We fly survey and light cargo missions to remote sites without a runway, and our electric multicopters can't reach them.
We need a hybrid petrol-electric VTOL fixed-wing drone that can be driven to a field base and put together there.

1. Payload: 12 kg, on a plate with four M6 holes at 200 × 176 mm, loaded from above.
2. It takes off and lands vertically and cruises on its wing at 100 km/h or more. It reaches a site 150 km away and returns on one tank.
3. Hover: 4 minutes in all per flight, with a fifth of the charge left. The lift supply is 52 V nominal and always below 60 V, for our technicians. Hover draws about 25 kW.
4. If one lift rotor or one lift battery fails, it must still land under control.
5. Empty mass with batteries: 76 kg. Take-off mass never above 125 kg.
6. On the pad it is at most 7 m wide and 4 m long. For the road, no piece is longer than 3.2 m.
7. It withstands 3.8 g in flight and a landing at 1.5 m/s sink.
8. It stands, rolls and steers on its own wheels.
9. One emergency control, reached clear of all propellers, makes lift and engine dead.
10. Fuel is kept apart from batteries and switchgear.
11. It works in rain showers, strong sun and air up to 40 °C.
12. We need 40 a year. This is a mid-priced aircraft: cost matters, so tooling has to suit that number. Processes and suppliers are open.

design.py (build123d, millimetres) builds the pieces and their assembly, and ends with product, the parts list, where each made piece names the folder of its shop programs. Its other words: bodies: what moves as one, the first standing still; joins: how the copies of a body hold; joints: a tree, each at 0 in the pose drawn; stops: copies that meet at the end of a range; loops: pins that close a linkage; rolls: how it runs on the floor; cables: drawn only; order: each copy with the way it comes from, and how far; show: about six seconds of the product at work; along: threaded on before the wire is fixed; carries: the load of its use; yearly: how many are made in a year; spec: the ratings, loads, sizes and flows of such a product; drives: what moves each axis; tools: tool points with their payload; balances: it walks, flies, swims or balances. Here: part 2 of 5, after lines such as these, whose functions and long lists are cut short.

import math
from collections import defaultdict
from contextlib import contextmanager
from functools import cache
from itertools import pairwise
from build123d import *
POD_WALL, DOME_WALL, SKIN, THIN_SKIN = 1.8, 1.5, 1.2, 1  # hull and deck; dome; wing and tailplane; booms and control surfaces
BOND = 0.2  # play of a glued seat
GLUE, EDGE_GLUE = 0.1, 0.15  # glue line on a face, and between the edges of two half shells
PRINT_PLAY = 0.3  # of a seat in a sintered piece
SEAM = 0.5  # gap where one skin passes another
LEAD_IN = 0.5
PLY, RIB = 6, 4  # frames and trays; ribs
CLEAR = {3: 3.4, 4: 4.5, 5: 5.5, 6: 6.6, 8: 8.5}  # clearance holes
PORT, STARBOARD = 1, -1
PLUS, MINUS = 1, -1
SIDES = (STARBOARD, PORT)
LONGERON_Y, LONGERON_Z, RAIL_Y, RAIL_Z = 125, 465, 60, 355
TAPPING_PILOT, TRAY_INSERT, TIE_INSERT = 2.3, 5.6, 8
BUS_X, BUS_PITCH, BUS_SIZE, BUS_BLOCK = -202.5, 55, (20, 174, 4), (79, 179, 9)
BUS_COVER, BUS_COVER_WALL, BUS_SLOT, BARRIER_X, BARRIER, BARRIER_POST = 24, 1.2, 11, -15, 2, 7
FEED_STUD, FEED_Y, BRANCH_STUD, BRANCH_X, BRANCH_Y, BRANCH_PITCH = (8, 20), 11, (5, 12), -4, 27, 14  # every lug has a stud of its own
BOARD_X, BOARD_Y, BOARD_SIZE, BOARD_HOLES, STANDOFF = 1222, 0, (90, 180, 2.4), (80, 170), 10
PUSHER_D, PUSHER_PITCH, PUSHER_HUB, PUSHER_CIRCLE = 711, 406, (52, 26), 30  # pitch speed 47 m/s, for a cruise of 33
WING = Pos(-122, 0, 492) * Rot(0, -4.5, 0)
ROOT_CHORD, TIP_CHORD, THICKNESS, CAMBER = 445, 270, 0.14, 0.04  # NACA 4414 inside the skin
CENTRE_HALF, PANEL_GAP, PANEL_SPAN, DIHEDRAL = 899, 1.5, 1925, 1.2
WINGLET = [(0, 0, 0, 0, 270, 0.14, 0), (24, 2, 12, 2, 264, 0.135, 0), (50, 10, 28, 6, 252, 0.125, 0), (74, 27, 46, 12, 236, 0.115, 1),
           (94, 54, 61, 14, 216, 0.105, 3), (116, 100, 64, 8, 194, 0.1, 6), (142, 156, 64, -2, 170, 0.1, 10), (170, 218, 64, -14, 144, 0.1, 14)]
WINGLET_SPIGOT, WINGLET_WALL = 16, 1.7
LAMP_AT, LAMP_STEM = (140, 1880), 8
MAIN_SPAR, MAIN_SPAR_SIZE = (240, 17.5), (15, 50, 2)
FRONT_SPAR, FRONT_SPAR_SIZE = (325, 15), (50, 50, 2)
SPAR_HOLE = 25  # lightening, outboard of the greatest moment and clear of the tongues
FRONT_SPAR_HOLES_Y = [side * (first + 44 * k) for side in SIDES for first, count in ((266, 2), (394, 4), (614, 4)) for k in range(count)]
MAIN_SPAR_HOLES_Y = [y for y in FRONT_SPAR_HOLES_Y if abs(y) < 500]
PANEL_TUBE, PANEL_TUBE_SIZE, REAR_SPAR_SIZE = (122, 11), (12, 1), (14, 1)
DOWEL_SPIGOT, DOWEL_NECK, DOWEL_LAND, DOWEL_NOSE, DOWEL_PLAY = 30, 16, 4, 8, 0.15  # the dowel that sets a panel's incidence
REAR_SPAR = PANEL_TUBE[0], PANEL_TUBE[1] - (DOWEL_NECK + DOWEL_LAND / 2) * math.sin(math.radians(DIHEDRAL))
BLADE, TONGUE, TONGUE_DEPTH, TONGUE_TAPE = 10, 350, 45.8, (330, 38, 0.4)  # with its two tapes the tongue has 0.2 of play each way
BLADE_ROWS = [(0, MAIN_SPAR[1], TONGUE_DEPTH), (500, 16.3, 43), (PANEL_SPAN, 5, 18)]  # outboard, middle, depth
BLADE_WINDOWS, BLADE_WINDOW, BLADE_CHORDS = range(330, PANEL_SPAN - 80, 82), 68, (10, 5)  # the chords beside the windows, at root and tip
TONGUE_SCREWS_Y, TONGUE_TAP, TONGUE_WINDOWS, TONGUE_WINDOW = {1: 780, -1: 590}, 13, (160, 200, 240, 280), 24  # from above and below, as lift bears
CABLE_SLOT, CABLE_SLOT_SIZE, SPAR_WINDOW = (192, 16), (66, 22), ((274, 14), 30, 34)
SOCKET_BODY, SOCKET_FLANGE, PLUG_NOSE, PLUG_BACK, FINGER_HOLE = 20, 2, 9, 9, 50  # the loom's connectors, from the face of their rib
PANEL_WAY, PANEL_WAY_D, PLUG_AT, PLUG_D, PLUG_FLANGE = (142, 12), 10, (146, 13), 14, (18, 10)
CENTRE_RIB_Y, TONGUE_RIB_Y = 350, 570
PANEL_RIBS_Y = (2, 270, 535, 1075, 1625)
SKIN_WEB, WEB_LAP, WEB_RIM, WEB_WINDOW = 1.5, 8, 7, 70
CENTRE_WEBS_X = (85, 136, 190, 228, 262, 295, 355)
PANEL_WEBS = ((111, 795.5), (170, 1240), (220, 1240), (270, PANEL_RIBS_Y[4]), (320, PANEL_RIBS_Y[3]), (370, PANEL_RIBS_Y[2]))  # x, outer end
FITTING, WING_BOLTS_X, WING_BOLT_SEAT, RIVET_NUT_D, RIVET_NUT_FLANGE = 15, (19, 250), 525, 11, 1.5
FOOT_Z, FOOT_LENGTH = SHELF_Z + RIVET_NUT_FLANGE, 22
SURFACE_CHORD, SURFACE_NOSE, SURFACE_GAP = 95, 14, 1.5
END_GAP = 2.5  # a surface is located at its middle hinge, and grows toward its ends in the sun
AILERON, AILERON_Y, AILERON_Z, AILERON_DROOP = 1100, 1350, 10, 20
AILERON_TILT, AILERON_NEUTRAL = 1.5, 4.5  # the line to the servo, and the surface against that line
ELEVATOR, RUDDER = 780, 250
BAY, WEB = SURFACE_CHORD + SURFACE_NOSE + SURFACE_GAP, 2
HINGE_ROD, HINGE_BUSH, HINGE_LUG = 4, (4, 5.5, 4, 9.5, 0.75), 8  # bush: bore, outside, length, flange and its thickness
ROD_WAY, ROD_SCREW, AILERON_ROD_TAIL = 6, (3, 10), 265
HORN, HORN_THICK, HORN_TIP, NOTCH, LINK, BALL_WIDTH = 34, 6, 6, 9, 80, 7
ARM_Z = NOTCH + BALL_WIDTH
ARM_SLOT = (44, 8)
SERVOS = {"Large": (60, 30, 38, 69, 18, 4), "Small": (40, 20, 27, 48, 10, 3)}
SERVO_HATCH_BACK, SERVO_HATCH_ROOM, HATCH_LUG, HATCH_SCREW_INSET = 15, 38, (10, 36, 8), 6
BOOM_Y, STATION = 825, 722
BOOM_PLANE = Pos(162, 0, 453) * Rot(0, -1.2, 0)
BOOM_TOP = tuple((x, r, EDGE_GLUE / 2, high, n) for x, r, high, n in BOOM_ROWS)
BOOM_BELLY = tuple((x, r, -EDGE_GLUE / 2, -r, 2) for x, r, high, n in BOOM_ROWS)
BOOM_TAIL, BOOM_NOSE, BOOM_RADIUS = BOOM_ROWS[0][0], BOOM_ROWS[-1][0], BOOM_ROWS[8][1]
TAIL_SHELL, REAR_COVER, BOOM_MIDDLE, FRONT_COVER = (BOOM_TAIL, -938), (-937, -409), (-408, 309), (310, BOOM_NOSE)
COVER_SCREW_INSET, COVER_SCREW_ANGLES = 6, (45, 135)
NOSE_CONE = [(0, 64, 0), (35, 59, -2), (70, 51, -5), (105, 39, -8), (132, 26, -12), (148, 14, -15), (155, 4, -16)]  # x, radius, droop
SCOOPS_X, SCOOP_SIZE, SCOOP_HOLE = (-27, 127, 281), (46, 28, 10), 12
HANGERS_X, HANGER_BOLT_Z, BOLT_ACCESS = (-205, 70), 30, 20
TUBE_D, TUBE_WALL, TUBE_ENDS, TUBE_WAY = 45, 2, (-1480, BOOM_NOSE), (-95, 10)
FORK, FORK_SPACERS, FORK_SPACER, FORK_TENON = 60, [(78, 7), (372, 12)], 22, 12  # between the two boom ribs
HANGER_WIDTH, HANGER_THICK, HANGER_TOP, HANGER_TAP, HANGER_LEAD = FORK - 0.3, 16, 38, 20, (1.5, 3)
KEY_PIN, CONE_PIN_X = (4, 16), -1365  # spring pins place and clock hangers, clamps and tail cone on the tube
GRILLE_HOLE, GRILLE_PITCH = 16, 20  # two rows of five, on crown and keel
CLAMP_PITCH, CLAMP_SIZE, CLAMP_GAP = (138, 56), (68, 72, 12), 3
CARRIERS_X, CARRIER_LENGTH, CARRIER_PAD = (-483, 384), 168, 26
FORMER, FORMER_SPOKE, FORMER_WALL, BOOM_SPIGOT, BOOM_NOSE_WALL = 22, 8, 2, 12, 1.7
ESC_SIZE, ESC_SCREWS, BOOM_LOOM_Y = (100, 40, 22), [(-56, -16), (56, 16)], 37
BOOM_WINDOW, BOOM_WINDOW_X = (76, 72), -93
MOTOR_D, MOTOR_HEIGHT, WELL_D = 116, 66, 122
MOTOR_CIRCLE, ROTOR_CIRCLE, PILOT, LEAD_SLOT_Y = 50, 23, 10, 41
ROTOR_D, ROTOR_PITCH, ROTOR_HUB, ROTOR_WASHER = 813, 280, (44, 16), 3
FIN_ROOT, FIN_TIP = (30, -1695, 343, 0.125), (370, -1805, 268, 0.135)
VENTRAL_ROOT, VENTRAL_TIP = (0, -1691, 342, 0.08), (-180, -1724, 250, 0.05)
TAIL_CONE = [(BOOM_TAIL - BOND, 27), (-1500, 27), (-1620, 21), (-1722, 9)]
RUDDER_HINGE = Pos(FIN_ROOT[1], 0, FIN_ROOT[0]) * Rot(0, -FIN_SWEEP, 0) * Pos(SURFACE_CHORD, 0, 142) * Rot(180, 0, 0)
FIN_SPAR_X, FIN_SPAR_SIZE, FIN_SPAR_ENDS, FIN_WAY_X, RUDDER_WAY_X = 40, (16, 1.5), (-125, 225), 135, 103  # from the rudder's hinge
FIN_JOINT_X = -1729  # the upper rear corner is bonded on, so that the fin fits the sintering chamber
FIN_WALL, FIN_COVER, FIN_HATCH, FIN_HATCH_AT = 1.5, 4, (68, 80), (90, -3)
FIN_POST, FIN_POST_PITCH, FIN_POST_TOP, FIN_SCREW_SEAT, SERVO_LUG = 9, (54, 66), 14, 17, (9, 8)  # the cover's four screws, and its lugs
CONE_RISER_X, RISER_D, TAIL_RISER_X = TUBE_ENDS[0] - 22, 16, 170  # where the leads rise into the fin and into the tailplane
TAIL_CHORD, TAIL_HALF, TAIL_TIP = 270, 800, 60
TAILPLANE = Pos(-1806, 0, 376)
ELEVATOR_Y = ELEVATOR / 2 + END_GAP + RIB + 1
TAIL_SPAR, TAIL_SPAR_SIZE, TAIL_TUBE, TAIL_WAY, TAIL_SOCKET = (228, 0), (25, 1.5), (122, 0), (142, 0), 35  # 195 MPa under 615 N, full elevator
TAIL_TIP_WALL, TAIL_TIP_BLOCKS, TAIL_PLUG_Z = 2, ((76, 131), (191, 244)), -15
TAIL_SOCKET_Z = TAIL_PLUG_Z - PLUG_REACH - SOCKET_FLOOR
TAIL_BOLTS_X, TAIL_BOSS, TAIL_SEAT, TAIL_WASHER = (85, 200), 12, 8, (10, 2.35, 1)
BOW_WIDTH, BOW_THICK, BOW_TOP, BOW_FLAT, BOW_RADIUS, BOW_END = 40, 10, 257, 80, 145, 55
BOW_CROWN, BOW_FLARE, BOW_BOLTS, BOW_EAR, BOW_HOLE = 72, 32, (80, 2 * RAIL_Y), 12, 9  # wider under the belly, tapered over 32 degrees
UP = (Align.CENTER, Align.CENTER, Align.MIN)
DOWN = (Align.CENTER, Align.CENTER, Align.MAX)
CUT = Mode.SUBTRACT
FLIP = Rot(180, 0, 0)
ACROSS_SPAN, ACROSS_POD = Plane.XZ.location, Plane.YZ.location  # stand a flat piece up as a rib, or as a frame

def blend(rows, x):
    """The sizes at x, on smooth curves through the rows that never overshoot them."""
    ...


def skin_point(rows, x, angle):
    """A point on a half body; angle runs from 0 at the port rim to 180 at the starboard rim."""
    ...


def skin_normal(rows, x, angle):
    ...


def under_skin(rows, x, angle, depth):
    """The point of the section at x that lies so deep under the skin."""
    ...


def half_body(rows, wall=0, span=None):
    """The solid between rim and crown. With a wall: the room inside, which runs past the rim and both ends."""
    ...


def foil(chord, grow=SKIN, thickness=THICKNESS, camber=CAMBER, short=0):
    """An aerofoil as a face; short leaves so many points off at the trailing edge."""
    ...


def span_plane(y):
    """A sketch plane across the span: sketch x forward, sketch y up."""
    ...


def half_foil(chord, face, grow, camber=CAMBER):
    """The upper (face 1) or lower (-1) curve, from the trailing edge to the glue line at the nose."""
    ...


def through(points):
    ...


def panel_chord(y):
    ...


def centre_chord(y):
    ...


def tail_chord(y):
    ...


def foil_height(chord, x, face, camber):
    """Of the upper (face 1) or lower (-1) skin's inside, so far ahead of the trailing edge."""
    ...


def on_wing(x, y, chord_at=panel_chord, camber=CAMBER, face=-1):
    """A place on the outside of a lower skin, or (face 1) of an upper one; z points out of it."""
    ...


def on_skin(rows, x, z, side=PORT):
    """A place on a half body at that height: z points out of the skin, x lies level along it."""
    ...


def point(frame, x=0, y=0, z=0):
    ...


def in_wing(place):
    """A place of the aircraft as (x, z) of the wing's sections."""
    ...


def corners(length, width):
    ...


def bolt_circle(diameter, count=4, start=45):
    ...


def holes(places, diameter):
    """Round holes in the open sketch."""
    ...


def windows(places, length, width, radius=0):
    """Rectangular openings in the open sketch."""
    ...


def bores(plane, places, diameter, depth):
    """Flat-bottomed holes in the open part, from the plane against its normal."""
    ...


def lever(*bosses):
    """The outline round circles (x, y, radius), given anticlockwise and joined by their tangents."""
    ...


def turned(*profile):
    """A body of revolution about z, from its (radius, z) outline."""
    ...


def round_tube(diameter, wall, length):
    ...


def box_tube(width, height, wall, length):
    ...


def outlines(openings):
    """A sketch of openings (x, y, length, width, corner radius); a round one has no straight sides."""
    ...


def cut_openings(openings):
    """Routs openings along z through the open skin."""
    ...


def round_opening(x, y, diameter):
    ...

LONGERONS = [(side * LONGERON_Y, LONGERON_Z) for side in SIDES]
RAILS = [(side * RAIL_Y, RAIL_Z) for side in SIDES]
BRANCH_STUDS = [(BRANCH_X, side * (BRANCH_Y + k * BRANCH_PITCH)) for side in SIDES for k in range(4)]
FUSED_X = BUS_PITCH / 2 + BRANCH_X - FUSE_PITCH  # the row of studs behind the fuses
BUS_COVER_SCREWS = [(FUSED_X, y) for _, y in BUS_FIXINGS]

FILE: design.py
def make_bus_cover():
    """A hood over bars and fuses; the leads leave by slots too narrow for a finger."""
    row = 2 * BRANCH_STUDS[-1][1] + BUS_SLOT
    with BuildPart() as cover:
        for wall, mode in ((0, Mode.ADD), (BUS_COVER_WALL, CUT)):
            with BuildSketch():
                RectangleRounded(BUS_BLOCK[0] - 2 * wall, BUS_BLOCK[1] - 2 * wall, 3 - wall)
            extrude(amount=BUS_COVER - wall, mode=mode)
        cut_openings([(BRANCH_X - BUS_PITCH / 2, 0, BUS_SLOT - 3, row, 3), (FUSED_X, 0, BUS_SLOT - 3, row, 3),
                      *[(pole * BUS_PITCH / 2, 0, BUS_SLOT, 2 * FEED_Y + BUS_SLOT, 5) for pole in (MINUS, PLUS)]])
        bores(Plane.XY.offset(BUS_COVER), BUS_COVER_SCREWS, CLEAR[3], BUS_COVER_WALL)
    return cover.part


def make_avionics_board():
    with BuildPart() as board:
        with BuildSketch():
            Rectangle(*BOARD_SIZE[:2])
            holes(corners(*BOARD_HOLES), 3.2)
        extrude(amount=BOARD_SIZE[2])
    return board.part


# ---------------------------------------------------------------- wing and tailplane skins
def wing_skin(face, ends, openings, camber=CAMBER):
    """The upper (face 1) or lower (-1) skin between two sections (y, chord)."""
    with BuildPart() as skin:
        for y, chord in (ends[0], [(a + b) / 2 for a, b in zip(*ends)], ends[1]):
            outside, inside = half_foil(chord, face, SKIN, camber), half_foil(chord, face, 0, camber)
            with BuildSketch(span_plane(y)):
                with BuildLine():
                    add(through(outside))
                    Line(outside[-1], inside[-1])
                    add(through(inside[::-1]))
                    Line(inside[0], outside[0])
                make_face()
        loft()
        cut_openings(openings)
    return skin.part


CENTRE_ENDS = [(side * CENTRE_HALF, ROOT_CHORD) for side in SIDES]
TAIL_ENDS = [(side * TAIL_HALF, TAIL_CHORD) for side in SIDES]
FORK_RIBS_Y = [BOOM_Y + cheek * (FORK + RIB) / 2 for cheek in SIDES]
BOOM_RIBS_Y = [side * y for side in SIDES for y in FORK_RIBS_Y]
BOOM_LUGS = [in_wing(BOOM_PLANE * Pos(x, 0, HANGER_BOLT_Z)) for x in HANGERS_X]
LUG_RADIUS = 11
CENTRE_TOP_OPENINGS = [(CABLE_SLOT[0], 0, CABLE_SLOT_SIZE[0] + 6, 190, 10),
                       *[round_opening(in_wing(Pos(x, 0, WING_BOLT_SEAT + 20))[0], y, 19) for x in WING_BOLTS_X for y, _ in LONGERONS],
                       *[round_opening(MAIN_SPAR[0], side * TONGUE_SCREWS_Y[1], 12) for side in SIDES],
                       *[round_opening(CABLE_SLOT[0], side * BOOM_Y, FINGER_HOLE) for side in SIDES]]
CENTRE_BOTTOM_OPENINGS = [*[(in_wing(Pos(x, 0, FOOT_Z + 8))[0], y, FOOT_LENGTH + 8, FITTING + 4, 3.5) for x in WING_BOLTS_X for y, _ in LONGERONS],
                          *[(x, y, 2 * LUG_RADIUS + 8, 9, 3.5) for x, _ in BOOM_LUGS for y in BOOM_RIBS_Y],
                          *[round_opening(MAIN_SPAR[0], side * TONGUE_SCREWS_Y[-1], 12) for side in SIDES],
                          *[(CABLE_SLOT[0], side * BOOM_Y, CABLE_SLOT_SIZE[0] + 6, FORK - 2, 4) for side in SIDES]]
ARM_OFFSET = ARM_Z + RIB / 2


def servo_hatch(size, y, inset=0):
    """The opening under the servo of the rib at y; it leaves room to draw the servo out of the rib."""
    length, _, depth, along, *_ = SERVOS[size]
    span = SERVO_HATCH_BACK + depth + SERVO_HATCH_ROOM
    return SURFACE_CHORD + LINK + length / 4, y + SERVO_HATCH_BACK - span / 2, along + 26 - 2 * inset, span - 2 * inset, 3.5 - inset


def hatch_screws(size, y, *skin):
    x, middle, _, span, _ = servo_hatch(size, y)
    return [on_wing(x + dx, middle + dy, *skin) for dy, dx in corners(span - 2 * HATCH_SCREW_INSET, SERVOS[size][0] + HATCH_LUG[0] + 3)[::-1]]


TAIL_SKIN = tail_chord, 0
TAIL_OPENINGS = [servo_hatch("Small", side * ELEVATOR_Y) for side in SIDES]


def panel_ends(side):
    return [(0, ROOT_CHORD), (side * PANEL_SPAN, TIP_CHORD)]


def panel_openings(side, face):
    aileron = (BAY / 2 - 10, side * AILERON_Y, BAY + 20, AILERON + 2 * END_GAP, 3.5)
    underneath = [servo_hatch("Large", side * AILERON_Y), round_opening(LAMP_AT[0], side * LAMP_AT[1], LAMP_STEM + 0.4)]
    return [aileron] if face > 0 else [aileron, *underneath]


def make_centre_top_skin():
    return wing_skin(1, CENTRE_ENDS, CENTRE_TOP_OPENINGS)


def make_centre_bottom_skin():
    return wing_skin(-1, CENTRE_ENDS, CENTRE_BOTTOM_OPENINGS)


def make_port_top_skin():
    return wing_skin(1, panel_ends(PORT), panel_openings(PORT, 1))


def make_port_bottom_skin():
    return wing_skin(-1, panel_ends(PORT), panel_openings(PORT, -1))


def make_starboard_top_skin():
    return wing_skin(1, panel_ends(STARBOARD), panel_openings(STARBOARD, 1))


def make_starboard_bottom_skin():
    return wing_skin(-1, panel_ends(STARBOARD), panel_openings(STARBOARD, -1))


def tail_skin(face, openings):
    with BuildPart() as skin:
        add(wing_skin(face, TAIL_ENDS, openings, camber=0))
        split(bisect_by=Plane.YZ.offset(BAY))
    return skin.part


def make_tail_top_skin():
    return tail_skin(1, [])


def make_tail_bottom_skin():
    return tail_skin(-1, TAIL_OPENINGS)


def servo_cover(size, y, chord_at, camber):
    """Lies flush in the lower skin on four lugs; the servo's arm passes through its slot"""
    slot = (SURFACE_CHORD + LINK, y - ARM_OFFSET, *ARM_SLOT, 3.5)
    with BuildPart() as cover:
        add(wing_skin(-1, [(at, chord_at(at)) for at in (y - 100, y + 100)], [slot], camber))
        extrude(outlines([servo_hatch(size, y, SEAM)]), amount=50, both=True, mode=Mode.INTERSECT)
        with Locations(*hatch_screws(size, y, chord_at, camber)):
            Cylinder(CLEAR[3] / 2, 4 * SKIN, mode=CUT)
    return cover.part


def make_port_servo_cover():
    return servo_cover("Large", PORT * AILERON_Y, panel_chord, CAMBER)


def make_starboard_servo_cover():
    return servo_cover("Large", STARBOARD * AILERON_Y, panel_chord, CAMBER)


def make_tail_servo_cover():
    return servo_cover("Small", 0, *TAIL_SKIN)


def make_hatch_lug():
    """Bonded inside the skin; its end reaches into the opening and takes a screw of the cover. The origin is on the screw"""
    with BuildPart() as lug:
        with BuildSketch():
            with Locations((0, (HATCH_LUG[1] - HATCH_LUG[0]) / 2)):
                RectangleRounded(*HATCH_LUG[:2], 2)
            holes([(0, 0)], TAPPING_PILOT)
        extrude(amount=-HATCH_LUG[2])
    return lug.part


def blade_section(y):
    """Middle and depth of the tapered spar of an outer panel."""
    inner, outer = next(rows for rows in pairwise(BLADE_ROWS) if abs(y) <= rows[1][0])
    share = (abs(y) - inner[0]) / (outer[0] - inner[0])
    return [a + (b - a) * share for a, b in zip(inner[1:], outer[1:])]


def winglet_body(wall=0):
    """The outside, or with a wall the room inside, which stops short of both ends."""
    rows, last, inset = [(k, *row) for k, row in enumerate(WINGLET)], len(WINGLET) - 1, int(wall > 0)
    with BuildPart() as body:
        for k in [step / 9 for step in range(inset, 9 * last + 1 - inset)]:
            y, z, cant, x, chord, thickness, toe = blend(rows, k)
            with BuildSketch(Plane(Pos(x, y, z) * Rot(cant, 0, -toe) * ACROSS_SPAN)):
                add(foil(chord, SKIN - wall, thickness, short=inset))
        loft()
    return body.part


@cache
def make_port_winglet():
    middle, depth = blade_section(PANEL_SPAN - WINGLET_SPIGOT)
    with BuildPart() as winglet:
        add(winglet_body())
        add(winglet_body(WINGLET_WALL), mode=CUT)
        with BuildSketch(Plane.XZ):
            add(foil(TIP_CHORD, -GLUE, short=1))
            holes([PANEL_TUBE], PANEL_TUBE_SIZE[0] + PRINT_PLAY)
            windows([(MAIN_SPAR[0], middle)], BLADE + PRINT_PLAY, depth + PRINT_PLAY)
        extrude(amount=WINGLET_SPIGOT)
        with BuildSketch(span_plane(5)):
            with Locations((180, 10)):
                SlotOverall(80, 22)
        extrude(amount=WINGLET_SPIGOT + 5, mode=CUT)
    return winglet.part


def make_starboard_winglet():
    return mirror(make_port_winglet(), Plane.XZ)


# ---------------------------------------------------------------- wing structure
def make_main_spar():
    with BuildPart() as spar:
        add(box_tube(*MAIN_SPAR_SIZE, 2 * CENTRE_HALF))
        for face, y in TONGUE_SCREWS_Y.items():
            wall = Plane((0, face * MAIN_SPAR_SIZE[1] / 2, CENTRE_HALF), (0, 0, 1), (0, face, 0))
            bores(wall, [(side * y, 0) for side in SIDES], CLEAR[5], 5)
        bores(Plane.YZ.offset(MAIN_SPAR_SIZE[0] / 2), [(0, CENTRE_HALF + y) for y in MAIN_SPAR_HOLES_Y], SPAR_HOLE, MAIN_SPAR_SIZE[0])
    return spar.part


def make_front_spar():
    with BuildPart() as spar:
        add(box_tube(*FRONT_SPAR_SIZE, 2 * CENTRE_HALF))
        bores(Plane.YZ.offset(FRONT_SPAR_SIZE[0] / 2), [(0, CENTRE_HALF + y) for y in FRONT_SPAR_HOLES_Y], SPAR_HOLE, FRONT_SPAR_SIZE[0])
    return spar.part


def make_rear_spar():
    return round_tube(*REAR_SPAR_SIZE, 2 * CENTRE_HALF)


def spar_holes():
    """The ways of the three centre spars, in the open sketch."""
    for middle, (width, height, _) in ((MAIN_SPAR, MAIN_SPAR_SIZE), (FRONT_SPAR, FRONT_SPAR_SIZE)):
        windows([middle], width + BOND, height + BOND)
    holes([REAR_SPAR], REAR_SPAR_SIZE[0] + BOND)
    windows(SPAR_WINDOW[:1], *SPAR_WINDOW[1:], 12)


def web_edge(chord, x, face):
    """Height of the upper (face 1) or lower (-1) edge of the web at x, a glue line off the skin."""
    return face * (min(face * foil_height(chord, x + side * SKIN_WEB / 2, face, CAMBER) for side in SIDES) - GLUE)


def web_notches(chord, places_x):
    """For the webs that cross the rib of the open sketch."""
    for x in places_x:
        windows([(x, web_edge(chord, x, 1))], SKIN_WEB + BOND, 2 * WEB_LAP + BOND)


def skin_web(x, ribs_y, chord_at, floor=None):
    """A web from the first of ribs_y to the last, slotted over those between; with a floor it hangs from the upper skin only.
    Own x runs outboard, y up."""
    def edges_at(y):
        return floor or web_edge(chord_at(y), x, -1), web_edge(chord_at(y), x, 1)

    start, end = ribs_y[0] + RIB / 2 + GLUE, ribs_y[-1] - RIB / 2 - GLUE
    lower, upper = ([Vector(y, edges_at(y)[face]) for y in (start + (end - start) * k / 8 for k in range(9))] for face in (0, 1))
    with BuildPart() as web:
        with BuildSketch():
            with BuildLine():
                add([through(lower), through(upper[::-1])])
                Line(lower[-1], upper[-1])
                Line(upper[0], lower[0])
            make_face()
            for y in ribs_y[1:-1]:
                windows([(y, edges_at(y)[1] - WEB_LAP - 50)], RIB + BOND, 100)
            for inner, outer in [] if floor else pairwise(ribs_y):
                count = round((outer - inner) / WEB_WINDOW)
                pitch = (outer - inner - 2 * WEB_RIM) / count
                for y in (inner + WEB_RIM + (k + 0.5) * pitch for k in range(count)):
                    low, high = edges_at(y + pitch / 2)
                    windows([(y, (low + high) / 2)], pitch - WEB_RIM, high - low - 2 * WEB_RIM, 5)
        extrude(amount=SKIN_WEB / 2, both=True)
    return web.part


def over_loom(x):
    return abs(x - CABLE_SLOT[0]) < CABLE_SLOT_SIZE[0] / 2


def make_centre_web(number):
    x = CENTRE_WEBS_X[number - 1]
    ribs_y = LONGERON_Y + (FITTING - RIB) / 2, CENTRE_RIB_Y, TONGUE_RIB_Y, FORK_RIBS_Y[0]
    return skin_web(x, ribs_y, centre_chord, CABLE_SLOT[1] + CABLE_SLOT_SIZE[1] / 2 + 2 if over_loom(x) else None)


def make_panel_web(number):
    x, end = PANEL_WEBS[number - 1]
    ribs_y = sorted([*PANEL_RIBS_Y, AILERON_Y + hinge_stations(AILERON)[0], AILERON_Y])
    return skin_web(x, [*[y for y in ribs_y if y < end], end], panel_chord)


def make_centre_rib():
    with BuildPart() as rib:
        with BuildSketch():
            add(foil(ROOT_CHORD, -GLUE, short=1))
            spar_holes()
            windows([CABLE_SLOT], *CABLE_SLOT_SIZE, 4)
            holes([(385, 10)], 32)
            web_notches(ROOT_CHORD, CENTRE_WEBS_X)
        extrude(amount=RIB / 2, both=True)
    return rib.part


def make_tongue_rib():
    """A centre rib in metal, where the tongue's tip bears: it shares that load between the spars."""
    return make_centre_rib()


def make_end_rib():
    with BuildPart() as rib:
        with BuildSketch():
            add(foil(ROOT_CHORD, -GLUE, short=1))
            spar_holes()
            holes([PLUG_AT], PLUG_D + BOND)
        extrude(amount=RIB / 2, both=True)
    return rib.part


def make_boom_rib():
    with BuildPart() as rib:
        with BuildSketch():
            add(foil(ROOT_CHORD, -GLUE, short=1))
            for x, z in BOOM_LUGS:
                add(lever((x, z, LUG_RADIUS), (x, 5, LUG_RADIUS)))
            holes(BOOM_LUGS, CLEAR[8])
            spar_holes()
            windows([CABLE_SLOT], *CABLE_SLOT_SIZE, 4)
            windows(FORK_SPACERS, FORK_TENON + BOND, RIB + BOND)
            holes([PLUG_AT], PANEL_WAY_D)
            holes([(400, 8)], 28)
        extrude(amount=RIB / 2, both=True)
    return rib.part


def make_fork_spacer():
    """Tenoned into both boom ribs; its shoulders set the fork's width."""
    with BuildPart() as spacer:
        with BuildSketch():
            Rectangle(FORK_SPACER, FORK)
            Rectangle(FORK_TENON, FORK + 2 * (RIB - BOND))
        extrude(amount=RIB / 2, both=True)
    return spacer.part


def make_root_fitting():
    """Carries the three spars, and stands on the longeron with two level feet."""
    level = WING.orientation.Y
    with BuildPart() as fitting:
        with BuildSketch():
            add(foil(ROOT_CHORD, -GLUE, short=1))
            with Locations((250, 0)):
                Rectangle(290, 200, mode=Mode.INTERSECT)
            for x in WING_BOLTS_X:
                with Locations(in_wing(Pos(x, 0, FOOT_Z + 15))):
                    Rectangle(FOOT_LENGTH, 30, rotation=level)
                with Locations(in_wing(Pos(x, 0, WING_BOLT_SEAT + 25))):
                    Rectangle(16, 50, rotation=level, mode=CUT)
            spar_holes()
            windows([CABLE_SLOT], *CABLE_SLOT_SIZE, 4)
        extrude(amount=FITTING / 2, both=True)
        for seat in FITTING_SEATS:
            bores(Plane(seat), [(0, 0)], CLEAR[8], WING_BOLT_SEAT - FOOT_Z + 1)
    return fitting.part


FITTING_SEATS = [(WING * ACROSS_SPAN).inverse() * Pos(x, 0, WING_BOLT_SEAT) for x in WING_BOLTS_X]
TONGUE_FRAME = Rot(0, 0, -DIHEDRAL) * Pos(0, MAIN_SPAR[1])  # level, while the panel rises
TONGUE_SCREWS = [TONGUE_FRAME * Pos(y - CENTRE_HALF - PANEL_GAP, face * TONGUE_DEPTH / 2) * Rot(-90 * face, 0, 0) for face, y in TONGUE_SCREWS_Y.items()]


def make_panel_spar():
    """The tapered spar of an outer panel (own x outboard, y up); its tongue slides into the main spar. Its edges run through the root without a step."""
    knee, tip, half = BLADE_ROWS[1][0], PANEL_SPAN - 2, TONGUE_DEPTH / 2
    edges = [(y, blade_section(y)[0] + face * blade_section(y)[1] / 2) for y, face in ((knee, -1), (tip, -1), (tip, 1), (knee, 1))]
    tongue = [point(TONGUE_FRAME, x, y) for x, y in ((0, half), (12 - TONGUE, half), (-TONGUE, half - 4), (-TONGUE, 4 - half), (12 - TONGUE, -half), (0, -half))]
    with BuildPart() as spar:
        with BuildSketch():
            Polygon(*edges, *[(p.X, p.Y) for p in tongue], align=None)
            for y in BLADE_WINDOWS:
                chord = BLADE_CHORDS[0] + (BLADE_CHORDS[1] - BLADE_CHORDS[0]) * y / PANEL_SPAN
                reach = (BLADE_WINDOW - blade_section(y)[1]) / 2 + chord
                add(lever(*[(at, blade_section(at)[0], blade_section(at)[1] / 2 - chord) for at in (y - reach, y + reach)]), mode=CUT)
            holes([TONGUE_FRAME * Pos(-x, 0) for x in TONGUE_WINDOWS], TONGUE_WINDOW)
        extrude(amount=BLADE / 2, both=True)
        for screw in TONGUE_SCREWS:
            bores(Plane(screw), [(0, 0)], 5, TONGUE_TAP)
    return spar.part


def make_tongue_tape():
    """Takes up the tongue's side play, and keeps it from fretting."""
    with BuildPart() as tape:
        Box(*TONGUE_TAPE, align=UP)
    return tape.part


def make_panel_tube():
    return round_tube(*PANEL_TUBE_SIZE, PANEL_SPAN - 2)


def make_panel_dowel():
    """Bonded in the panel's tube; z runs inboard. Only its short land bears in the rear spar, so the dihedral doesn't bind it."""
    spigot, land = (PANEL_TUBE_SIZE[0] - GLUE) / 2 - PANEL_TUBE_SIZE[1], (REAR_SPAR_SIZE[0] - DOWEL_PLAY) / 2 - REAR_SPAR_SIZE[1]
    neck, tip = land - LEAD_IN, DOWEL_NECK + DOWEL_LAND + DOWEL_NOSE
    return turned((0, -DOWEL_SPIGOT), (spigot - LEAD_IN, -DOWEL_SPIGOT), (spigot, LEAD_IN - DOWEL_SPIGOT), (spigot, 0), (neck, 0), (neck, DOWEL_NECK - 2),
                  (land, DOWEL_NECK), (land, DOWEL_NECK + DOWEL_LAND), (land - 2, tip), (0, tip))


def panel_rib_outline(y):
    middle, depth = blade_section(y)
    with BuildSketch() as outline:
        add(foil(panel_chord(y + RIB / 2), -GLUE, short=1))
        windows([(MAIN_SPAR[0], middle)], BLADE + BOND, depth + BOND)
        holes([PANEL_TUBE], PANEL_TUBE_SIZE[0] + BOND)
        if y > RIB:
            holes([PANEL_WAY], PANEL_WAY_D)
        else:
            holes([PLUG_AT], PLUG_D + BOND)
        web_notches(panel_chord(y), [x for x, end in PANEL_WEBS if RIB < y < end])
    return outline.sketch


def make_panel_rib(number):
    y = PANEL_RIBS_Y[number - 1]
    chord = panel_chord(y)
    with BuildPart() as rib:
        with BuildSketch():
            add(panel_rib_outline(y))
            holes([(x, 0.035 * chord) for x in (195, 295, 345) if x < 0.86 * chord], round(0.075 * chord))
            if abs(y - AILERON_Y) < AILERON / 2:
                end_at_bay(WEB + GLUE)
            else:
                holes([AILERON_HINGE], ROD_WAY)
        extrude(amount=RIB / 2, both=True)
    return rib.part


AILERON_HINGE = Pos(SURFACE_CHORD, AILERON_Z) * Rot(0, 0, AILERON_TILT)  # in a rib's coordinates
ELEVATOR_HINGE = Pos(SURFACE_CHORD, 0)


def hinge_stations(length):
    """Middles of the two end ribs that carry a control surface."""
    return [end * (length / 2 + END_GAP + RIB / 2) for end in (-1, 1)]


def servo_screws(size):
    length, _, _, along, across, _ = SERVOS[size]
    return [(LINK + length / 4 + x, y) for x, y in corners(along, across)]


def servo_cutout(hinge, size):
    """The servo's window and tapped holes, in the open sketch."""
    length, width, *_, screw = SERVOS[size]
    windows([hinge * Pos(LINK + length / 4, 0)], length + SEAM, width + SEAM)
    holes([hinge * Pos(*p) for p in servo_screws(size)], screw)


def aileron_rib(y):
    with BuildPart() as rib:
        with BuildSketch():
            add(panel_rib_outline(y))
            windows([(190, 11)], 60, 20, 8)
            holes([AILERON_HINGE], HINGE_BUSH[1])
        extrude(amount=RIB / 2, both=True)
    return rib.part


def make_inner_hinge_rib():
    return aileron_rib(AILERON_Y + hinge_stations(AILERON)[0])


def make_outer_hinge_rib():
    return aileron_rib(AILERON_Y + hinge_stations(AILERON)[1])


def end_at_bay(ahead=0):
    """Ends the rib of the open sketch ahead of the control surface."""
    windows([(0, 0)], 2 * (BAY + ahead), 200)


def bay_web(start, end, chord_at, camber):
    """Shuts the skins to a torsion box ahead of a control surface, from hinge rib to hinge rib. Own x runs outboard, y up."""
    places = start + RIB / 2 + GLUE, (start + end) / 2, end - RIB / 2 - GLUE
    with BuildPart() as web:
        with BuildSketch():
            Polygon(*[(y, foil_height(chord_at(y), BAY, face, camber) - face * GLUE) for face in (-1, 1) for y in places[::-face]], align=None)
        extrude(amount=WEB / 2, both=True)
    return web.part


def make_inner_aileron_web():
    return bay_web(AILERON_Y + hinge_stations(AILERON)[0], AILERON_Y, panel_chord, CAMBER)


def make_outer_aileron_web():
    return bay_web(AILERON_Y, AILERON_Y + hinge_stations(AILERON)[1], panel_chord, CAMBER)


def make_tail_web():
    return bay_web(0, hinge_stations(ELEVATOR)[1], tail_chord, 0)


def hinge_lug(hinge):
    """A lug that reaches back from the shortened rib to the hinge."""
    end_at_bay()
    add(hinge * lever((0, 0, HINGE_LUG), (SURFACE_NOSE - 1, 0, HINGE_LUG - 1)))
    holes([hinge], HINGE_BUSH[1])


def make_aileron_servo_rib():
    with BuildPart() as rib:
        with BuildSketch():
            add(panel_rib_outline(AILERON_Y))
            hinge_lug(AILERON_HINGE)
            servo_cutout(AILERON_HINGE, "Large")
        extrude(amount=RIB / 2, both=True)
    return rib.part


# ---------------------------------------------------------------- control surfaces
def surface_section(depth=0):
    """A round nose about the hinge and straight flanks, so deep under the outside; it runs on to a point."""
    reach = math.hypot(SURFACE_CHORD, THIN_SKIN + BOND)
    flank = math.asin(SURFACE_NOSE / reach) - math.asin((THIN_SKIN + BOND) / reach)
    radius = SURFACE_NOSE - depth
    x, y = -radius * math.sin(flank), radius * math.cos(flank)
    with BuildSketch() as section:
        with BuildLine():
            ThreePointArc((x, -y), (radius, 0), (x, y))
            Polyline((x, y), (-radius / math.sin(flank), 0), (x, -y))
        make_face()
    return section.sketch


def surface_skin(length):
    """One half shell, notched for the middle hinge and the horn; its nose corners clear the ends of the bay."""
    with BuildPart() as skin:
        with BuildSketch():
            add(surface_section())
            add(surface_section(THIN_SKIN), mode=CUT)
            with Locations((0, EDGE_GLUE / 2)):
                Rectangle(2 * SURFACE_CHORD, 2 * SURFACE_NOSE, align=(Align.CENTER, Align.MIN), mode=Mode.INTERSECT)
        extrude(amount=length / 2, both=True)
        with BuildSketch(Plane.XZ):
            with Locations((NOTCH_OPENING[0], 0)):
                RectangleRounded(*NOTCH_OPENING[2:])
        extrude(amount=2 * SURFACE_NOSE, both=True, mode=CUT)
    return skin.part


NOTCH_OPENING = (5, 0, 38, 2 * NOTCH + 1, 3.5)


def make_aileron_skin():
    return surface_skin(AILERON)


def make_elevator_skin():
    return surface_skin(ELEVATOR)


def make_rudder_skin():
    return surface_skin(RUDDER)


def surface_rib_outline():
    with BuildSketch() as outline:
        add(surface_section(THIN_SKIN + GLUE))
        Rectangle(1.6 * SURFACE_CHORD, 2 * SURFACE_NOSE, mode=Mode.INTERSECT)
    return outline.sketch


def make_surface_rib():
    with BuildPart() as rib:
        with BuildSketch():
            add(surface_rib_outline())
            holes([(0, 0)], HINGE_ROD + BOND)
        extrude(amount=RIB / 2, both=True)
    return rib.part


def make_horn():
    """A rib with an arm: its wedge between the skins carries the torque."""
    with BuildPart() as horn:
        with BuildSketch():
            add(surface_rib_outline())
            add(lever((0, 0, 7), (0, -HORN, HORN_TIP)))
            holes([(0, 0)], HINGE_ROD + GLUE)
            holes([(0, -HORN)], 4)
        extrude(amount=HORN_THICK / 2, both=True)
        bores(Plane.ZX.offset(SURFACE_NOSE), [(0, 0)], ROD_SCREW[0], SURFACE_NOSE)
    return horn.part


def hinge_rod(length, tail=0):
    with BuildPart() as rod:
        with Locations((0, 0, tail / 2)):
            Cylinder(HINGE_ROD / 2, length + tail + 2 * (END_GAP + RIB))
    return rod.part


def make_aileron_rod():
    return hinge_rod(AILERON, AILERON_ROD_TAIL)


def make_elevator_rod():
    return hinge_rod(ELEVATOR)


def make_rudder_rod():
    return hinge_rod(RUDDER)


# ---------------------------------------------------------------- tailplane structure
def make_tail_spar():
    return round_tube(*TAIL_SPAR_SIZE, 2 * (TAIL_HALF + TAIL_SOCKET))


def make_tail_tube():
    return round_tube(*PANEL_TUBE_SIZE, 2 * (TAIL_HALF + TAIL_SOCKET))


def tail_rib(with_servo):
    with BuildPart() as rib:
        with BuildSketch():
            add(foil(TAIL_CHORD, -GLUE, camber=0, short=1))
            hinge_lug(ELEVATOR_HINGE)
            holes([TAIL_SPAR], TAIL_SPAR_SIZE[0] + BOND)
            holes([TAIL_TUBE], PANEL_TUBE_SIZE[0] + BOND)
            holes([TAIL_WAY], PANEL_WAY_D)
            if with_servo:
                servo_cutout(ELEVATOR_HINGE, "Small")
            else:
                windows([(184, 0)], 54, 22, 8)
        extrude(amount=RIB / 2, both=True)
    return rib.part


def make_tail_rib():
    return tail_rib(with_servo=False)


def make_tail_servo_rib():
    return tail_rib(with_servo=True)


def tail_tip_body(wall=0):
    """The outside, or with a wall the room inside, which is open toward the skins."""
    sections = ((0, 0, THICKNESS), (TAIL_TIP - 14, 0, THICKNESS), (TAIL_TIP - 5, 6, 0.11), (TAIL_TIP, 18, 0.05))
    with BuildPart() as body:
        for y, shorter, thickness in sections[:-1] if wall else sections:
            with BuildSketch(span_plane(y - wall / 2)):
                add(foil(TAIL_CHORD - shorter, SKIN - wall, thickness, camber=0, short=int(wall > 0)))
        loft(ruled=True)
    return body.part


def make_port_tail_tip():
    """Closes the tailplane and is bolted down on the fin, where its plug meets the elevator's socket. Own y runs outboard from the skins' end."""
    fin_y = BOOM_Y - TAIL_HALF - BOND
    bolts = [(x, fin_y) for x in TAIL_BOLTS_X]
    with BuildPart() as room:
        add(tail_tip_body(TAIL_TIP_WALL))
        for back, front in TAIL_TIP_BLOCKS:  # each takes a spar and a bolt
            with Locations(((back + front) / 2, 0)):
                Box(front - back, 2 * (TAIL_SOCKET + RIB), TAIL_TIP, mode=CUT)
        with Locations((TAIL_RISER_X, fin_y, TAIL_PLUG_Z)):
            Cylinder(PLUG_FLANGE[0] / 2 + 2, 10, align=DOWN, mode=CUT)
    with BuildPart() as tip:
        add(tail_tip_body())
        add(room.part, mode=CUT)
        for middle, size in ((TAIL_SPAR, TAIL_SPAR_SIZE), (TAIL_TUBE, PANEL_TUBE_SIZE)):
            bores(span_plane(0), [middle], size[0] + 2 * BOND, TAIL_SOCKET + 1)
        bores(Plane.XY.offset(30), bolts, CLEAR[5], 60)
        bores(Plane.XY.offset(30), bolts, TAIL_BOSS + SEAM, 30 - TAIL_SEAT)
        bores(Plane.XY.offset(-TAIL_SEAT), bolts, TAIL_BOSS + SEAM, 30)
        bores(Plane.XY, [(TAIL_RISER_X, fin_y)], PLUG_D + PRINT_PLAY, 30)
        bores(span_plane(0), [(SURFACE_CHORD, 0)], ROD_WAY, TAIL_TIP)
    return tip.part


def make_starboard_tail_tip():
    return mirror(make_port_tail_tip(), Plane.XZ)


# ---------------------------------------------------------------- fins
def fin_body(root, tip, low, high, grow=SKIN):
    """The part between two heights of a straight-tapered fin."""
    with BuildPart() as body:
        for z in (low, high):
            x, chord, thickness = (a + (b - a) * (z - root[0]) / (tip[0] - root[0]) for a, b in zip(root[1:], tip[1:]))
            with BuildSketch(Plane((x, 0, z))):
                add(foil(chord, grow, thickness, camber=0, short=0 if grow > 0 else 1))
        loft(ruled=True)
    return body.part


FIN_SIDE = Plane(RUDDER_HINGE * ACROSS_SPAN)
FIN_POSTS = [(FIN_HATCH_AT[0] + x, FIN_HATCH_AT[1] + z) for x, z in corners(*FIN_POST_PITCH)]


def fin_posts(length):
    """From the face on which the cover sits, out into the cover or (negative) across into the fin's far wall."""
    with BuildPart() as posts:
        with BuildSketch(FIN_SIDE.offset(FIN_POST_TOP)):
            with Locations(*FIN_POSTS):
                Circle(FIN_POST / 2)
        extrude(amount=length)
        add(fin_inside(FIN_WALL / 2), mode=Mode.INTERSECT)
    return posts.part


def fin_hatch(inset):
    with BuildPart() as hatch:
        with BuildSketch(FIN_SIDE.offset(SERVOS["Small"][1] / 2)):
            with Locations(FIN_HATCH_AT):
                RectangleRounded(FIN_HATCH[0] - 2 * inset, FIN_HATCH[1] - 2 * inset, 3 - inset)
        extrude(amount=30)
    return hatch.part


def fin_outside():
    return fin_body(FIN_ROOT, FIN_TIP, FIN_ROOT[0] + GLUE, FIN_TIP[0])


def fin_inside(wall):
    return fin_body(FIN_ROOT, FIN_TIP, FIN_ROOT[0] + RIB, FIN_TIP[0] - 24, SKIN - wall)

@cache
def whole_fin():
    hinge, tailplane = Plane(RUDDER_HINGE), Plane(TAILPLANE)
    length, width, *_ = SERVOS["Small"]
    socket_floor = PLUG_FLANGE[1] - TAIL_SOCKET_Z
    bolts = [(x, 0) for x in TAIL_BOLTS_X]
    with BuildPart() as room:
        add(fin_inside(FIN_WALL))
        with Locations(RUDDER_HINGE):
            with Locations((SURFACE_NOSE + SURFACE_GAP + 2 - 150, 0)):
                Box(300, 100, 600, mode=CUT)
            with Locations((FIN_SPAR_X, 0)):
                Cylinder(FIN_SPAR_SIZE[0] / 2 + 2, 600, mode=CUT)
                Box(2, 100, 600, mode=CUT)
            Box(600, 100, RIB, mode=CUT)  # the rib of the middle hinge
            with Locations(*[(FIN_SPAR_X, 0, z) for _, z in FIN_POSTS[:2]]):  # and those that carry the cover's posts
                Box(FIN_WAY_X - FIN_SPAR_X - 8, 100, WEB, align=(Align.MIN, Align.CENTER, Align.CENTER), mode=CUT)
        bores(tailplane, [(TAIL_RISER_X, 0)], PLUG_FLANGE[0] + 5, socket_floor + 2)
    with BuildPart() as fin:
        add(fin_outside())
        add(room.part, mode=CUT)
        with BuildSketch(Plane(TAILPLANE * ACROSS_SPAN)):
            add(foil(TAIL_CHORD, SKIN + SEAM, camber=0))
        extrude(amount=40, both=True, mode=CUT)
        with Locations(*[TAILPLANE * Pos(x, y, -TAIL_SEAT) for x, y in bolts]):
            Cylinder(TAIL_BOSS / 2, 16, align=DOWN)
        bores(tailplane.offset(-TAIL_SEAT), bolts, 6, 13)
        bores(tailplane, [(TAIL_RISER_X, 0)], PLUG_FLANGE[0] + PRINT_PLAY, socket_floor)
        bores(tailplane, [(TAIL_RISER_X, 0)], PANEL_WAY_D, socket_floor + 5)
        with Locations(RUDDER_HINGE * Pos(SURFACE_NOSE + SURFACE_GAP - 100, 0)):
            Box(200, 100, RUDDER + 2 * END_GAP, mode=CUT)
        with BuildSketch(hinge):
            add(lever((0, 0, HINGE_LUG), (SURFACE_NOSE + 2, 0, HINGE_LUG)))
        extrude(amount=RIB / 2, both=True)
        bores(hinge.offset(RUDDER / 2 + 8), [(0, 0)], HINGE_BUSH[1], 400)
        bores(hinge.offset(FIN_SPAR_ENDS[1]), [(FIN_SPAR_X, 0)], FIN_SPAR_SIZE[0] + PRINT_PLAY, FIN_SPAR_ENDS[1] - FIN_SPAR_ENDS[0] + 1)
        bores(hinge.offset(RIB), [(FIN_WAY_X, 0)], PANEL_WAY_D + 2, 3 * RIB)
        bores(hinge.offset(FIN_POSTS[1][1] + RIB), [(RUDDER_WAY_X, 0)], PANEL_WAY_D + 2, 2 * RIB)
        with Locations(RUDDER_HINGE * Pos(LINK + length / 4, 0)):
            Box(length + 2 * (SERVO_LUG[0] + SEAM), width + 2 * SEAM, 2 * RIB, mode=CUT)
        bores(Plane.XY.offset(FIN_ROOT[0] + 2 * RIB), [(CONE_RISER_X, 0)], RISER_D, 3 * RIB)
        bores(Plane(RUDDER_HINGE * Plane.ZY.location), [(end * RUDDER / 4, 0) for end in (-1, 1)], 8, SURFACE_NOSE + 6)  # let the powder out
        add(fin_hatch(0), mode=CUT)
        add(fin_posts(-50))
        bores(FIN_SIDE.offset(FIN_POST_TOP), FIN_POSTS, TAPPING_PILOT, 9)
    return fin.part


def fin_part(keep):
    with BuildPart() as part:
        add(whole_fin())
        split(bisect_by=Plane.YZ.offset(FIN_JOINT_X + GLUE * (keep == Keep.TOP)), keep=keep)
    return part.part


def make_fin():
    return fin_part(Keep.TOP)


def make_fin_corner():
    return fin_part(Keep.BOTTOM)


def make_fin_cover():
    """Closes the servo's hatch and carries the servo on two lugs, so that it is screwed on at the bench"""
    length, width, *_ = SERVOS["Small"]
    ears = Plane(RUDDER_HINGE).offset(RIB / 2)
    with BuildPart() as lugs:
        with BuildSketch(ears):
            with Locations((LINK + length / 4, width / 2)):
                Rectangle(length + 2 * SERVO_LUG[0], 3 * width, align=(Align.CENTER, Align.MAX))
                Rectangle(length + SEAM, 6 * width, mode=CUT)
        extrude(amount=-SERVO_LUG[1])
        add(fin_inside(FIN_WALL), mode=Mode.INTERSECT)
    with BuildPart() as cover:
        add(fin_outside())
        add(fin_hatch(SEAM), mode=Mode.INTERSECT)
        add(fin_inside(FIN_COVER), mode=CUT)
        add([fin_posts(10), lugs.part])
        bores(ears, servo_screws("Small"), 4, SERVO_LUG[1])
        bores(FIN_SIDE.offset(FIN_SCREW_SEAT + 10), FIN_POSTS, CLEAR[3], 20)
        bores(FIN_SIDE.offset(FIN_SCREW_SEAT + 10), FIN_POSTS, CLEAR[6], 10)
        with Locations(RUDDER_HINGE * Pos(LINK, 0, ARM_OFFSET)):
            Box(33, 100, RIB + 2, mode=CUT)
    return cover.part


def make_fin_spar():
    return round_tube(*FIN_SPAR_SIZE, FIN_SPAR_ENDS[1] - FIN_SPAR_ENDS[0])


def make_tail_cone():
    """The boom's end, with the ventral fin and the foot of the upper fin."""
    front, shoulder, waist, end = TAIL_CONE
    with BuildPart() as cone:
        with BuildSketch():
            with BuildLine():
                Polyline(end, (end[0], 0), (front[0], 0), front, shoulder)
                ThreePointArc(shoulder, waist, end)
            make_face()
        revolve(axis=Axis.X)
        fillet(cone.edges().sort_by(Axis.X)[0], 5)
        add(fin_body(FIN_ROOT, FIN_TIP, 3, FIN_ROOT[0]))
        add(fin_body(VENTRAL_ROOT, VENTRAL_TIP, VENTRAL_TIP[0], -3))
        split(bisect_by=Plane.YZ.offset(front[0]), keep=Keep.BOTTOM)
        add(fin_body(VENTRAL_ROOT, VENTRAL_TIP, VENTRAL_TIP[0] + 4, -14, 0), mode=CUT)
        with BuildSketch():
            Polygon((end[0] + 25, 0), (waist[0] + 50, 0), (waist[0] + 50, waist[1]), (end[0] + 25, end[1]), align=None)
        revolve(axis=Axis.X, mode=CUT)
        bores(Plane.YZ.offset(front[0]), [(0, 0)], TUBE_D + PRINT_PLAY, front[0] - TUBE_ENDS[0])
        bores(Plane.YZ.offset(TUBE_ENDS[0]), [(0, 0)], TUBE_D - 2 * TUBE_WALL, 42)
        bores(Plane.XY.offset(FIN_ROOT[0]), [(CONE_RISER_X, 0)], RISER_D, FIN_ROOT[0])
        bores(Plane(RUDDER_HINGE).offset(FIN_SPAR_ENDS[1]), [(FIN_SPAR_X, 0)], FIN_SPAR_SIZE[0] + PRINT_PLAY, 100)
        bores(Plane(CONE_PIN), [(0, 0)], *KEY_PIN)
        with Locations(Plane.YZ.offset(front[0]).location):
            Cone(TUBE_D / 2, TUBE_D / 2 + 1, 1, align=DOWN, mode=CUT)  # lead-in
    return cone.part


# ---------------------------------------------------------------- booms
# A cover has the motor's well, and a grille by which the rotors' wash passes down through the controllers' fins
COVER_OPENINGS = {span: [round_opening(end * STATION, 0, WELL_D),
                         *[round_opening(x + k * GRILLE_PITCH, side * GRILLE_PITCH / 2, GRILLE_HOLE) for k in range(-2, 3) for side in SIDES]]
                  for end, x, span in zip((-1, 1), CARRIERS_X, (REAR_COVER, FRONT_COVER))}
# The heads of the spring pins; z points out of the tube
HANGER_PINS = [Pos(x, HANGER_WIDTH / 2, 0) * Rot(-90, 0, 0) for x in HANGERS_X]
CLAMP_PINS = {(end, x): Pos(end * STATION + x * CLAMP_PITCH[0] / 2, 0, CLAMP_SIZE[1] / 2) for end in (-1, 1) for x in (-1, 1)}
CONE_PIN = Pos(CONE_PIN_X, TAIL_CONE[0][1], 0) * Rot(-90, 0, 0)
BOOM_TOP_OPENINGS = [(BOOM_WINDOW_X, 0, *BOOM_WINDOW, 6),
                     *[(x, cheek * (FORK + RIB) / 2, 2 * LUG_RADIUS + 8, 8, 3.5) for x in HANGERS_X for cheek in SIDES]]
BOLT_ACCESSES = [on_skin(BOOM_TOP, x, HANGER_BOLT_Z + 2, side) for x in HANGERS_X for side in SIDES]
BOOM_BELLY_OPENINGS = [round_opening(x, 0, SCOOP_HOLE) for x in SCOOPS_X]
LEVELS = {1: Pos(), -1: FLIP}  # the upper and the lower half of a boom


def cover_screws(span):
    return [Plane(skin_point(BOOM_TOP, x, angle), z_dir=skin_normal(BOOM_TOP, x, angle)).location
            for x in (span[0] + COVER_SCREW_INSET, span[1] - COVER_SCREW_INSET) for angle in COVER_SCREW_ANGLES]


def boom_shell(rows, span, openings=(), seats=(), diameter=0):
    with BuildPart() as shell:
        add(half_body(rows, 0, span))
        add(half_body(rows, THIN_SKIN, span), mode=CUT)
        cut_openings(openings)
        for seat in seats:
            bores(Plane(seat).offset(7), [(0, 0)], diameter, 14)
    return shell.part


def make_boom_top():
    return boom_shell(BOOM_TOP, BOOM_MIDDLE, BOOM_TOP_OPENINGS, BOLT_ACCESSES, BOLT_ACCESS)


def make_boom_belly():
    return boom_shell(BOOM_BELLY, BOOM_MIDDLE, BOOM_BELLY_OPENINGS)


def make_boom_tail_shell():
    return boom_shell(BOOM_TOP, TAIL_SHELL)


def make_front_boom_cover():
    return boom_shell(BOOM_TOP, FRONT_COVER, COVER_OPENINGS[FRONT_COVER], cover_screws(FRONT_COVER), CLEAR[3])


def make_rear_boom_cover():
    return boom_shell(BOOM_TOP, REAR_COVER, COVER_OPENINGS[REAR_COVER], cover_screws(REAR_COVER), CLEAR[3])


def boom_core(start, end, depth=0):
    """The room inside the boom's shells between two places, less a glue line and a further depth."""
    with BuildPart() as core:
        for x in (start, (start + end) / 2, end):
            upper = [Vector(p.Y, p.Z) for p in (under_skin(BOOM_TOP, x, a, THIN_SKIN + GLUE + depth) for a in range(10, 171, 10))]
            with BuildSketch(Plane.YZ.offset(x)):
                with BuildLine():
                    add([through(upper), through([-p for p in upper])])
                    Line(upper[-1], -upper[0])
                    Line(-upper[-1], upper[0])
                make_face()
        loft()
    return core.part


def former(start, end):
    """A spoked ring on the tube that carries the shells; the covers' screws go into its spokes. In the boom's coordinates."""
    with BuildPart() as gaps:
        add(boom_core(start - 1, end + 1, FORMER_WALL))
        with BuildSketch(Plane.YZ.offset(start - 2)):
            Circle(TUBE_D / 2 + FORMER_WALL)
            for angle in COVER_SCREW_ANGLES:
                Rectangle(4 * BOOM_RADIUS, FORMER_SPOKE, rotation=angle)
        extrude(amount=end - start + 4, mode=CUT)
    with BuildPart() as ring:
        add(boom_core(start, end))
        add(gaps.part, mode=CUT)
        bores(Plane.YZ.offset(end), [(0, 0)], TUBE_D + PRINT_PLAY, end - start)
        for seat in cover_screws(REAR_COVER) + cover_screws(FRONT_COVER):
            if start < seat.position.X < end:
                for turn in LEVELS.values():
                    bores(Plane(turn * seat), [(0, 0)], TAPPING_PILOT, 12)
    return ring.part


def make_tail_former():
    return former(REAR_COVER[0] + BOOM_SPIGOT - FORMER, REAR_COVER[0] + BOOM_SPIGOT)


def make_tail_ring():
    """Carries the rear end of the tail shells. In the boom's coordinates."""
    with BuildPart() as ring:
        add(boom_core(BOOM_TAIL, BOOM_TAIL + BOOM_SPIGOT))
        bores(Plane.YZ.offset(BOOM_TAIL + BOOM_SPIGOT), [(0, 0)], TUBE_D + PRINT_PLAY, BOOM_SPIGOT)
    return ring.part


def make_boom_nose():
    """Its spigot is the foremost former. In the boom's coordinates."""
    base = Plane.YZ.offset(BOOM_NOSE + SEAM)
    with BuildPart() as nose:
        for x, radius, droop in NOSE_CONE:
            with BuildSketch(base.offset(x)):
                with Locations((0, droop)):
                    Circle(radius)
        loft()
        for x, radius, droop in [(FORMER_WALL, NOSE_CONE[0][1], 0), *NOSE_CONE[1:-1]]:
            with BuildSketch(base.offset(x)):
                with Locations((0, droop)):
                    Circle(radius - BOOM_NOSE_WALL)
        loft(mode=CUT)
        bores(base.offset(FORMER_WALL), [(0, 0)], TUBE_D - 2 * TUBE_WALL, FORMER_WALL)
        add(former(BOOM_NOSE - BOOM_SPIGOT, BOOM_NOSE + SEAM))
    return nose.part


def make_air_scoop():
    """Lets cooling air into the boom. The origin lies on the boom's axis."""
    length, width, height = SCOOP_SIZE
    with BuildPart() as scoop:
        for wall, mode in ((0, Mode.ADD), (2, CUT)):
            for x, wide, high in ((-length / 2 + 4 * wall, width - 8, 2 + wall), (length / 2, width, height)):
                with BuildSketch(Plane.YZ.offset(x)):
                    with Locations((0, 3 - BOOM_RADIUS)):
                        RectangleRounded(wide - 2 * wall, 2 * (high + 3 - wall), 4.5 - wall)
            loft(mode=mode)
        bores(Plane.YZ.offset(length), [(0, 0)], 2 * BOOM_RADIUS + BOND, 2 * length)
    return scoop.part


TUBE_FRAME = Pos(TUBE_ENDS[0], 0, 0) * ACROSS_POD
TUBE_PINS = [TUBE_FRAME.inverse() * pin for pin in (*HANGER_PINS, *CLAMP_PINS.values(), CONE_PIN)]


def make_boom_tube():
    with BuildPart() as tube:
        add(round_tube(TUBE_D, TUBE_WALL, TUBE_ENDS[1] - TUBE_ENDS[0]))
        bores(Plane.ZX.offset(TUBE_D / 2), [(TUBE_WAY[0] - TUBE_ENDS[0], 0)], TUBE_WAY[1], 3 * TUBE_WALL)
        for pin in TUBE_PINS:
            bores(Plane(pin), [(0, 0)], KEY_PIN[0], TUBE_D / 2)
    return tube.part


def lead_in_bore(part):
    """Chamfers both mouths of the open part's bore for the tube."""
    chamfer(part.edges().filter_by(GeomType.CIRCLE).filter_by(lambda e: abs(e.radius - TUBE_D / 2) < BOND), LEAD_IN)


def hanger_blank():
    half, (across, down) = HANGER_WIDTH / 2, HANGER_LEAD
    with BuildPart() as blank:
        with BuildSketch():
            Circle(half)
            Polygon((-half, 0), (half, 0), (half, HANGER_TOP - down), (half - across, HANGER_TOP), (across - half, HANGER_TOP), (-half, HANGER_TOP - down), align=None)
            holes([(0, 0)], TUBE_D + BOND)
        extrude(amount=HANGER_THICK / 2, both=True)
    return blank.part


def make_boom_hanger():
    """Pinned and bonded on the tube; its bevelled top enters between the wing's two boom ribs, which are bolted to its cheeks."""
    half = HANGER_WIDTH / 2
    with BuildPart() as hanger:
        add(hanger_blank())
        lead_in_bore(hanger)
        bores(Plane.YZ.offset(half), [(HANGER_BOLT_Z, 0)], 8, HANGER_TAP)
        bores(Plane.ZY.offset(half), [(0, HANGER_BOLT_Z)], 8, HANGER_TAP)
        bores(Plane.YZ.offset(half), [(0, 0)], *KEY_PIN)
    return hanger.part


def clamp_blank():
    width, height, thick = CLAMP_SIZE
    with BuildPart() as blank:
        with BuildSketch():
            Rectangle(width, height)
            holes([(0, 0)], TUBE_D)
        extrude(amount=thick / 2, both=True)
    return blank.part


def make_motor_clamp():
    """A slit collar between the two motor plates; the through-bolt across the slit draws it shut on the tube."""
    width, height, thick = CLAMP_SIZE
    with BuildPart() as clamp:
        add(clamp_blank())
        lead_in_bore(clamp)
        bores(Plane.ZX.offset(height / 2), [(0, 0)], *KEY_PIN)
        with Locations((width / 2, 0)):
            Box(width, CLAMP_GAP, thick, mode=CUT)
        bores(Plane.ZX.offset(height / 2), [(0, side * CLAMP_PITCH[1] / 2) for side in SIDES], CLEAR[5], height)
    return clamp.part


def make_motor_plate():
    with BuildPart() as plate:
        with BuildSketch():
            Circle(MOTOR_D / 2)
            RectangleRounded(CLAMP_PITCH[0] + 18, CLAMP_SIZE[0] + 4, 8)
            holes(corners(*CLAMP_PITCH) + bolt_circle(MOTOR_CIRCLE), CLEAR[5])
            holes([(0, 0)], 26)
            holes([(end * 46, 0) for end in (-1, 1)], 30)
            windows([(0, side * LEAD_SLOT_Y) for side in SIDES], 26, 10, 4)
        extrude(amount=RIB)
    return plate.part


def make_controller_carrier():
    """A sleeve on the tube between two formers, with pads for a controller on each side. The cover's screws go into its rear former."""
    middle = CARRIERS_X[1]
    with BuildPart() as carrier:
        for start in (middle - CARRIER_LENGTH / 2, middle + CARRIER_LENGTH / 2 - FORMER):
            add(Pos(-middle, 0, 0) * former(start, start + FORMER))
        with BuildSketch(Plane.YZ):
            Circle(TUBE_D / 2 + SKIN + PRINT_PLAY)
        extrude(amount=CARRIER_LENGTH / 2 - FORMER, both=True)
        with Locations(*[(x, 0, 0) for x, _ in ESC_SCREWS]):
            Box(10, 2 * CARRIER_PAD, ESC_SIZE[1] + 2)
        bores(Plane.YZ.offset(CARRIER_LENGTH / 2), [(0, 0)], TUBE_D + PRINT_PLAY, CARRIER_LENGTH)
        for pad in ESC_PADS.values():
            bores(Plane(pad), ESC_SCREWS, TAPPING_PILOT, 7.5)
    return carrier.part


ESC_PADS = {level: turn * Pos(0, CARRIER_PAD, 0) * Rot(-90, 0, 0) for level, turn in LEVELS.items()}


def hub_washer(diameter, circle, count, screw):
    with BuildPart() as washer:
        with BuildSketch():
            Circle(diameter / 2)
            holes(bolt_circle(circle, count), CLEAR[screw])
        extrude(amount=ROTOR_WASHER)
    return washer.part


def make_rotor_washer():
    return hub_washer(ROTOR_HUB[0] - 4, ROTOR_CIRCLE, 4, 4)


def make_pusher_washer():
    return hub_washer(PUSHER_HUB[0] - 4, PUSHER_CIRCLE, 6, 5)


# ---------------------------------------------------------------- main gear
def bow_crown():
    """The bow's flat top; its screws pass through ears, outside the width that bends."""
    with BuildSketch() as crown:
        Rectangle(BOW_CROWN, 2 * BOW_FLAT)
        with Locations(*[(0, y) for y, _ in RAILS]):
            SlotCenterToCenter(BOW_BOLTS[0], 2 * BOW_EAR)
        fillet(crown.vertices().filter_by(lambda v: abs(abs(v.X) - BOW_CROWN / 2) < 0.1 and abs(v.Y) < BOW_FLAT - 1), 3.5)
    return crown.sketch
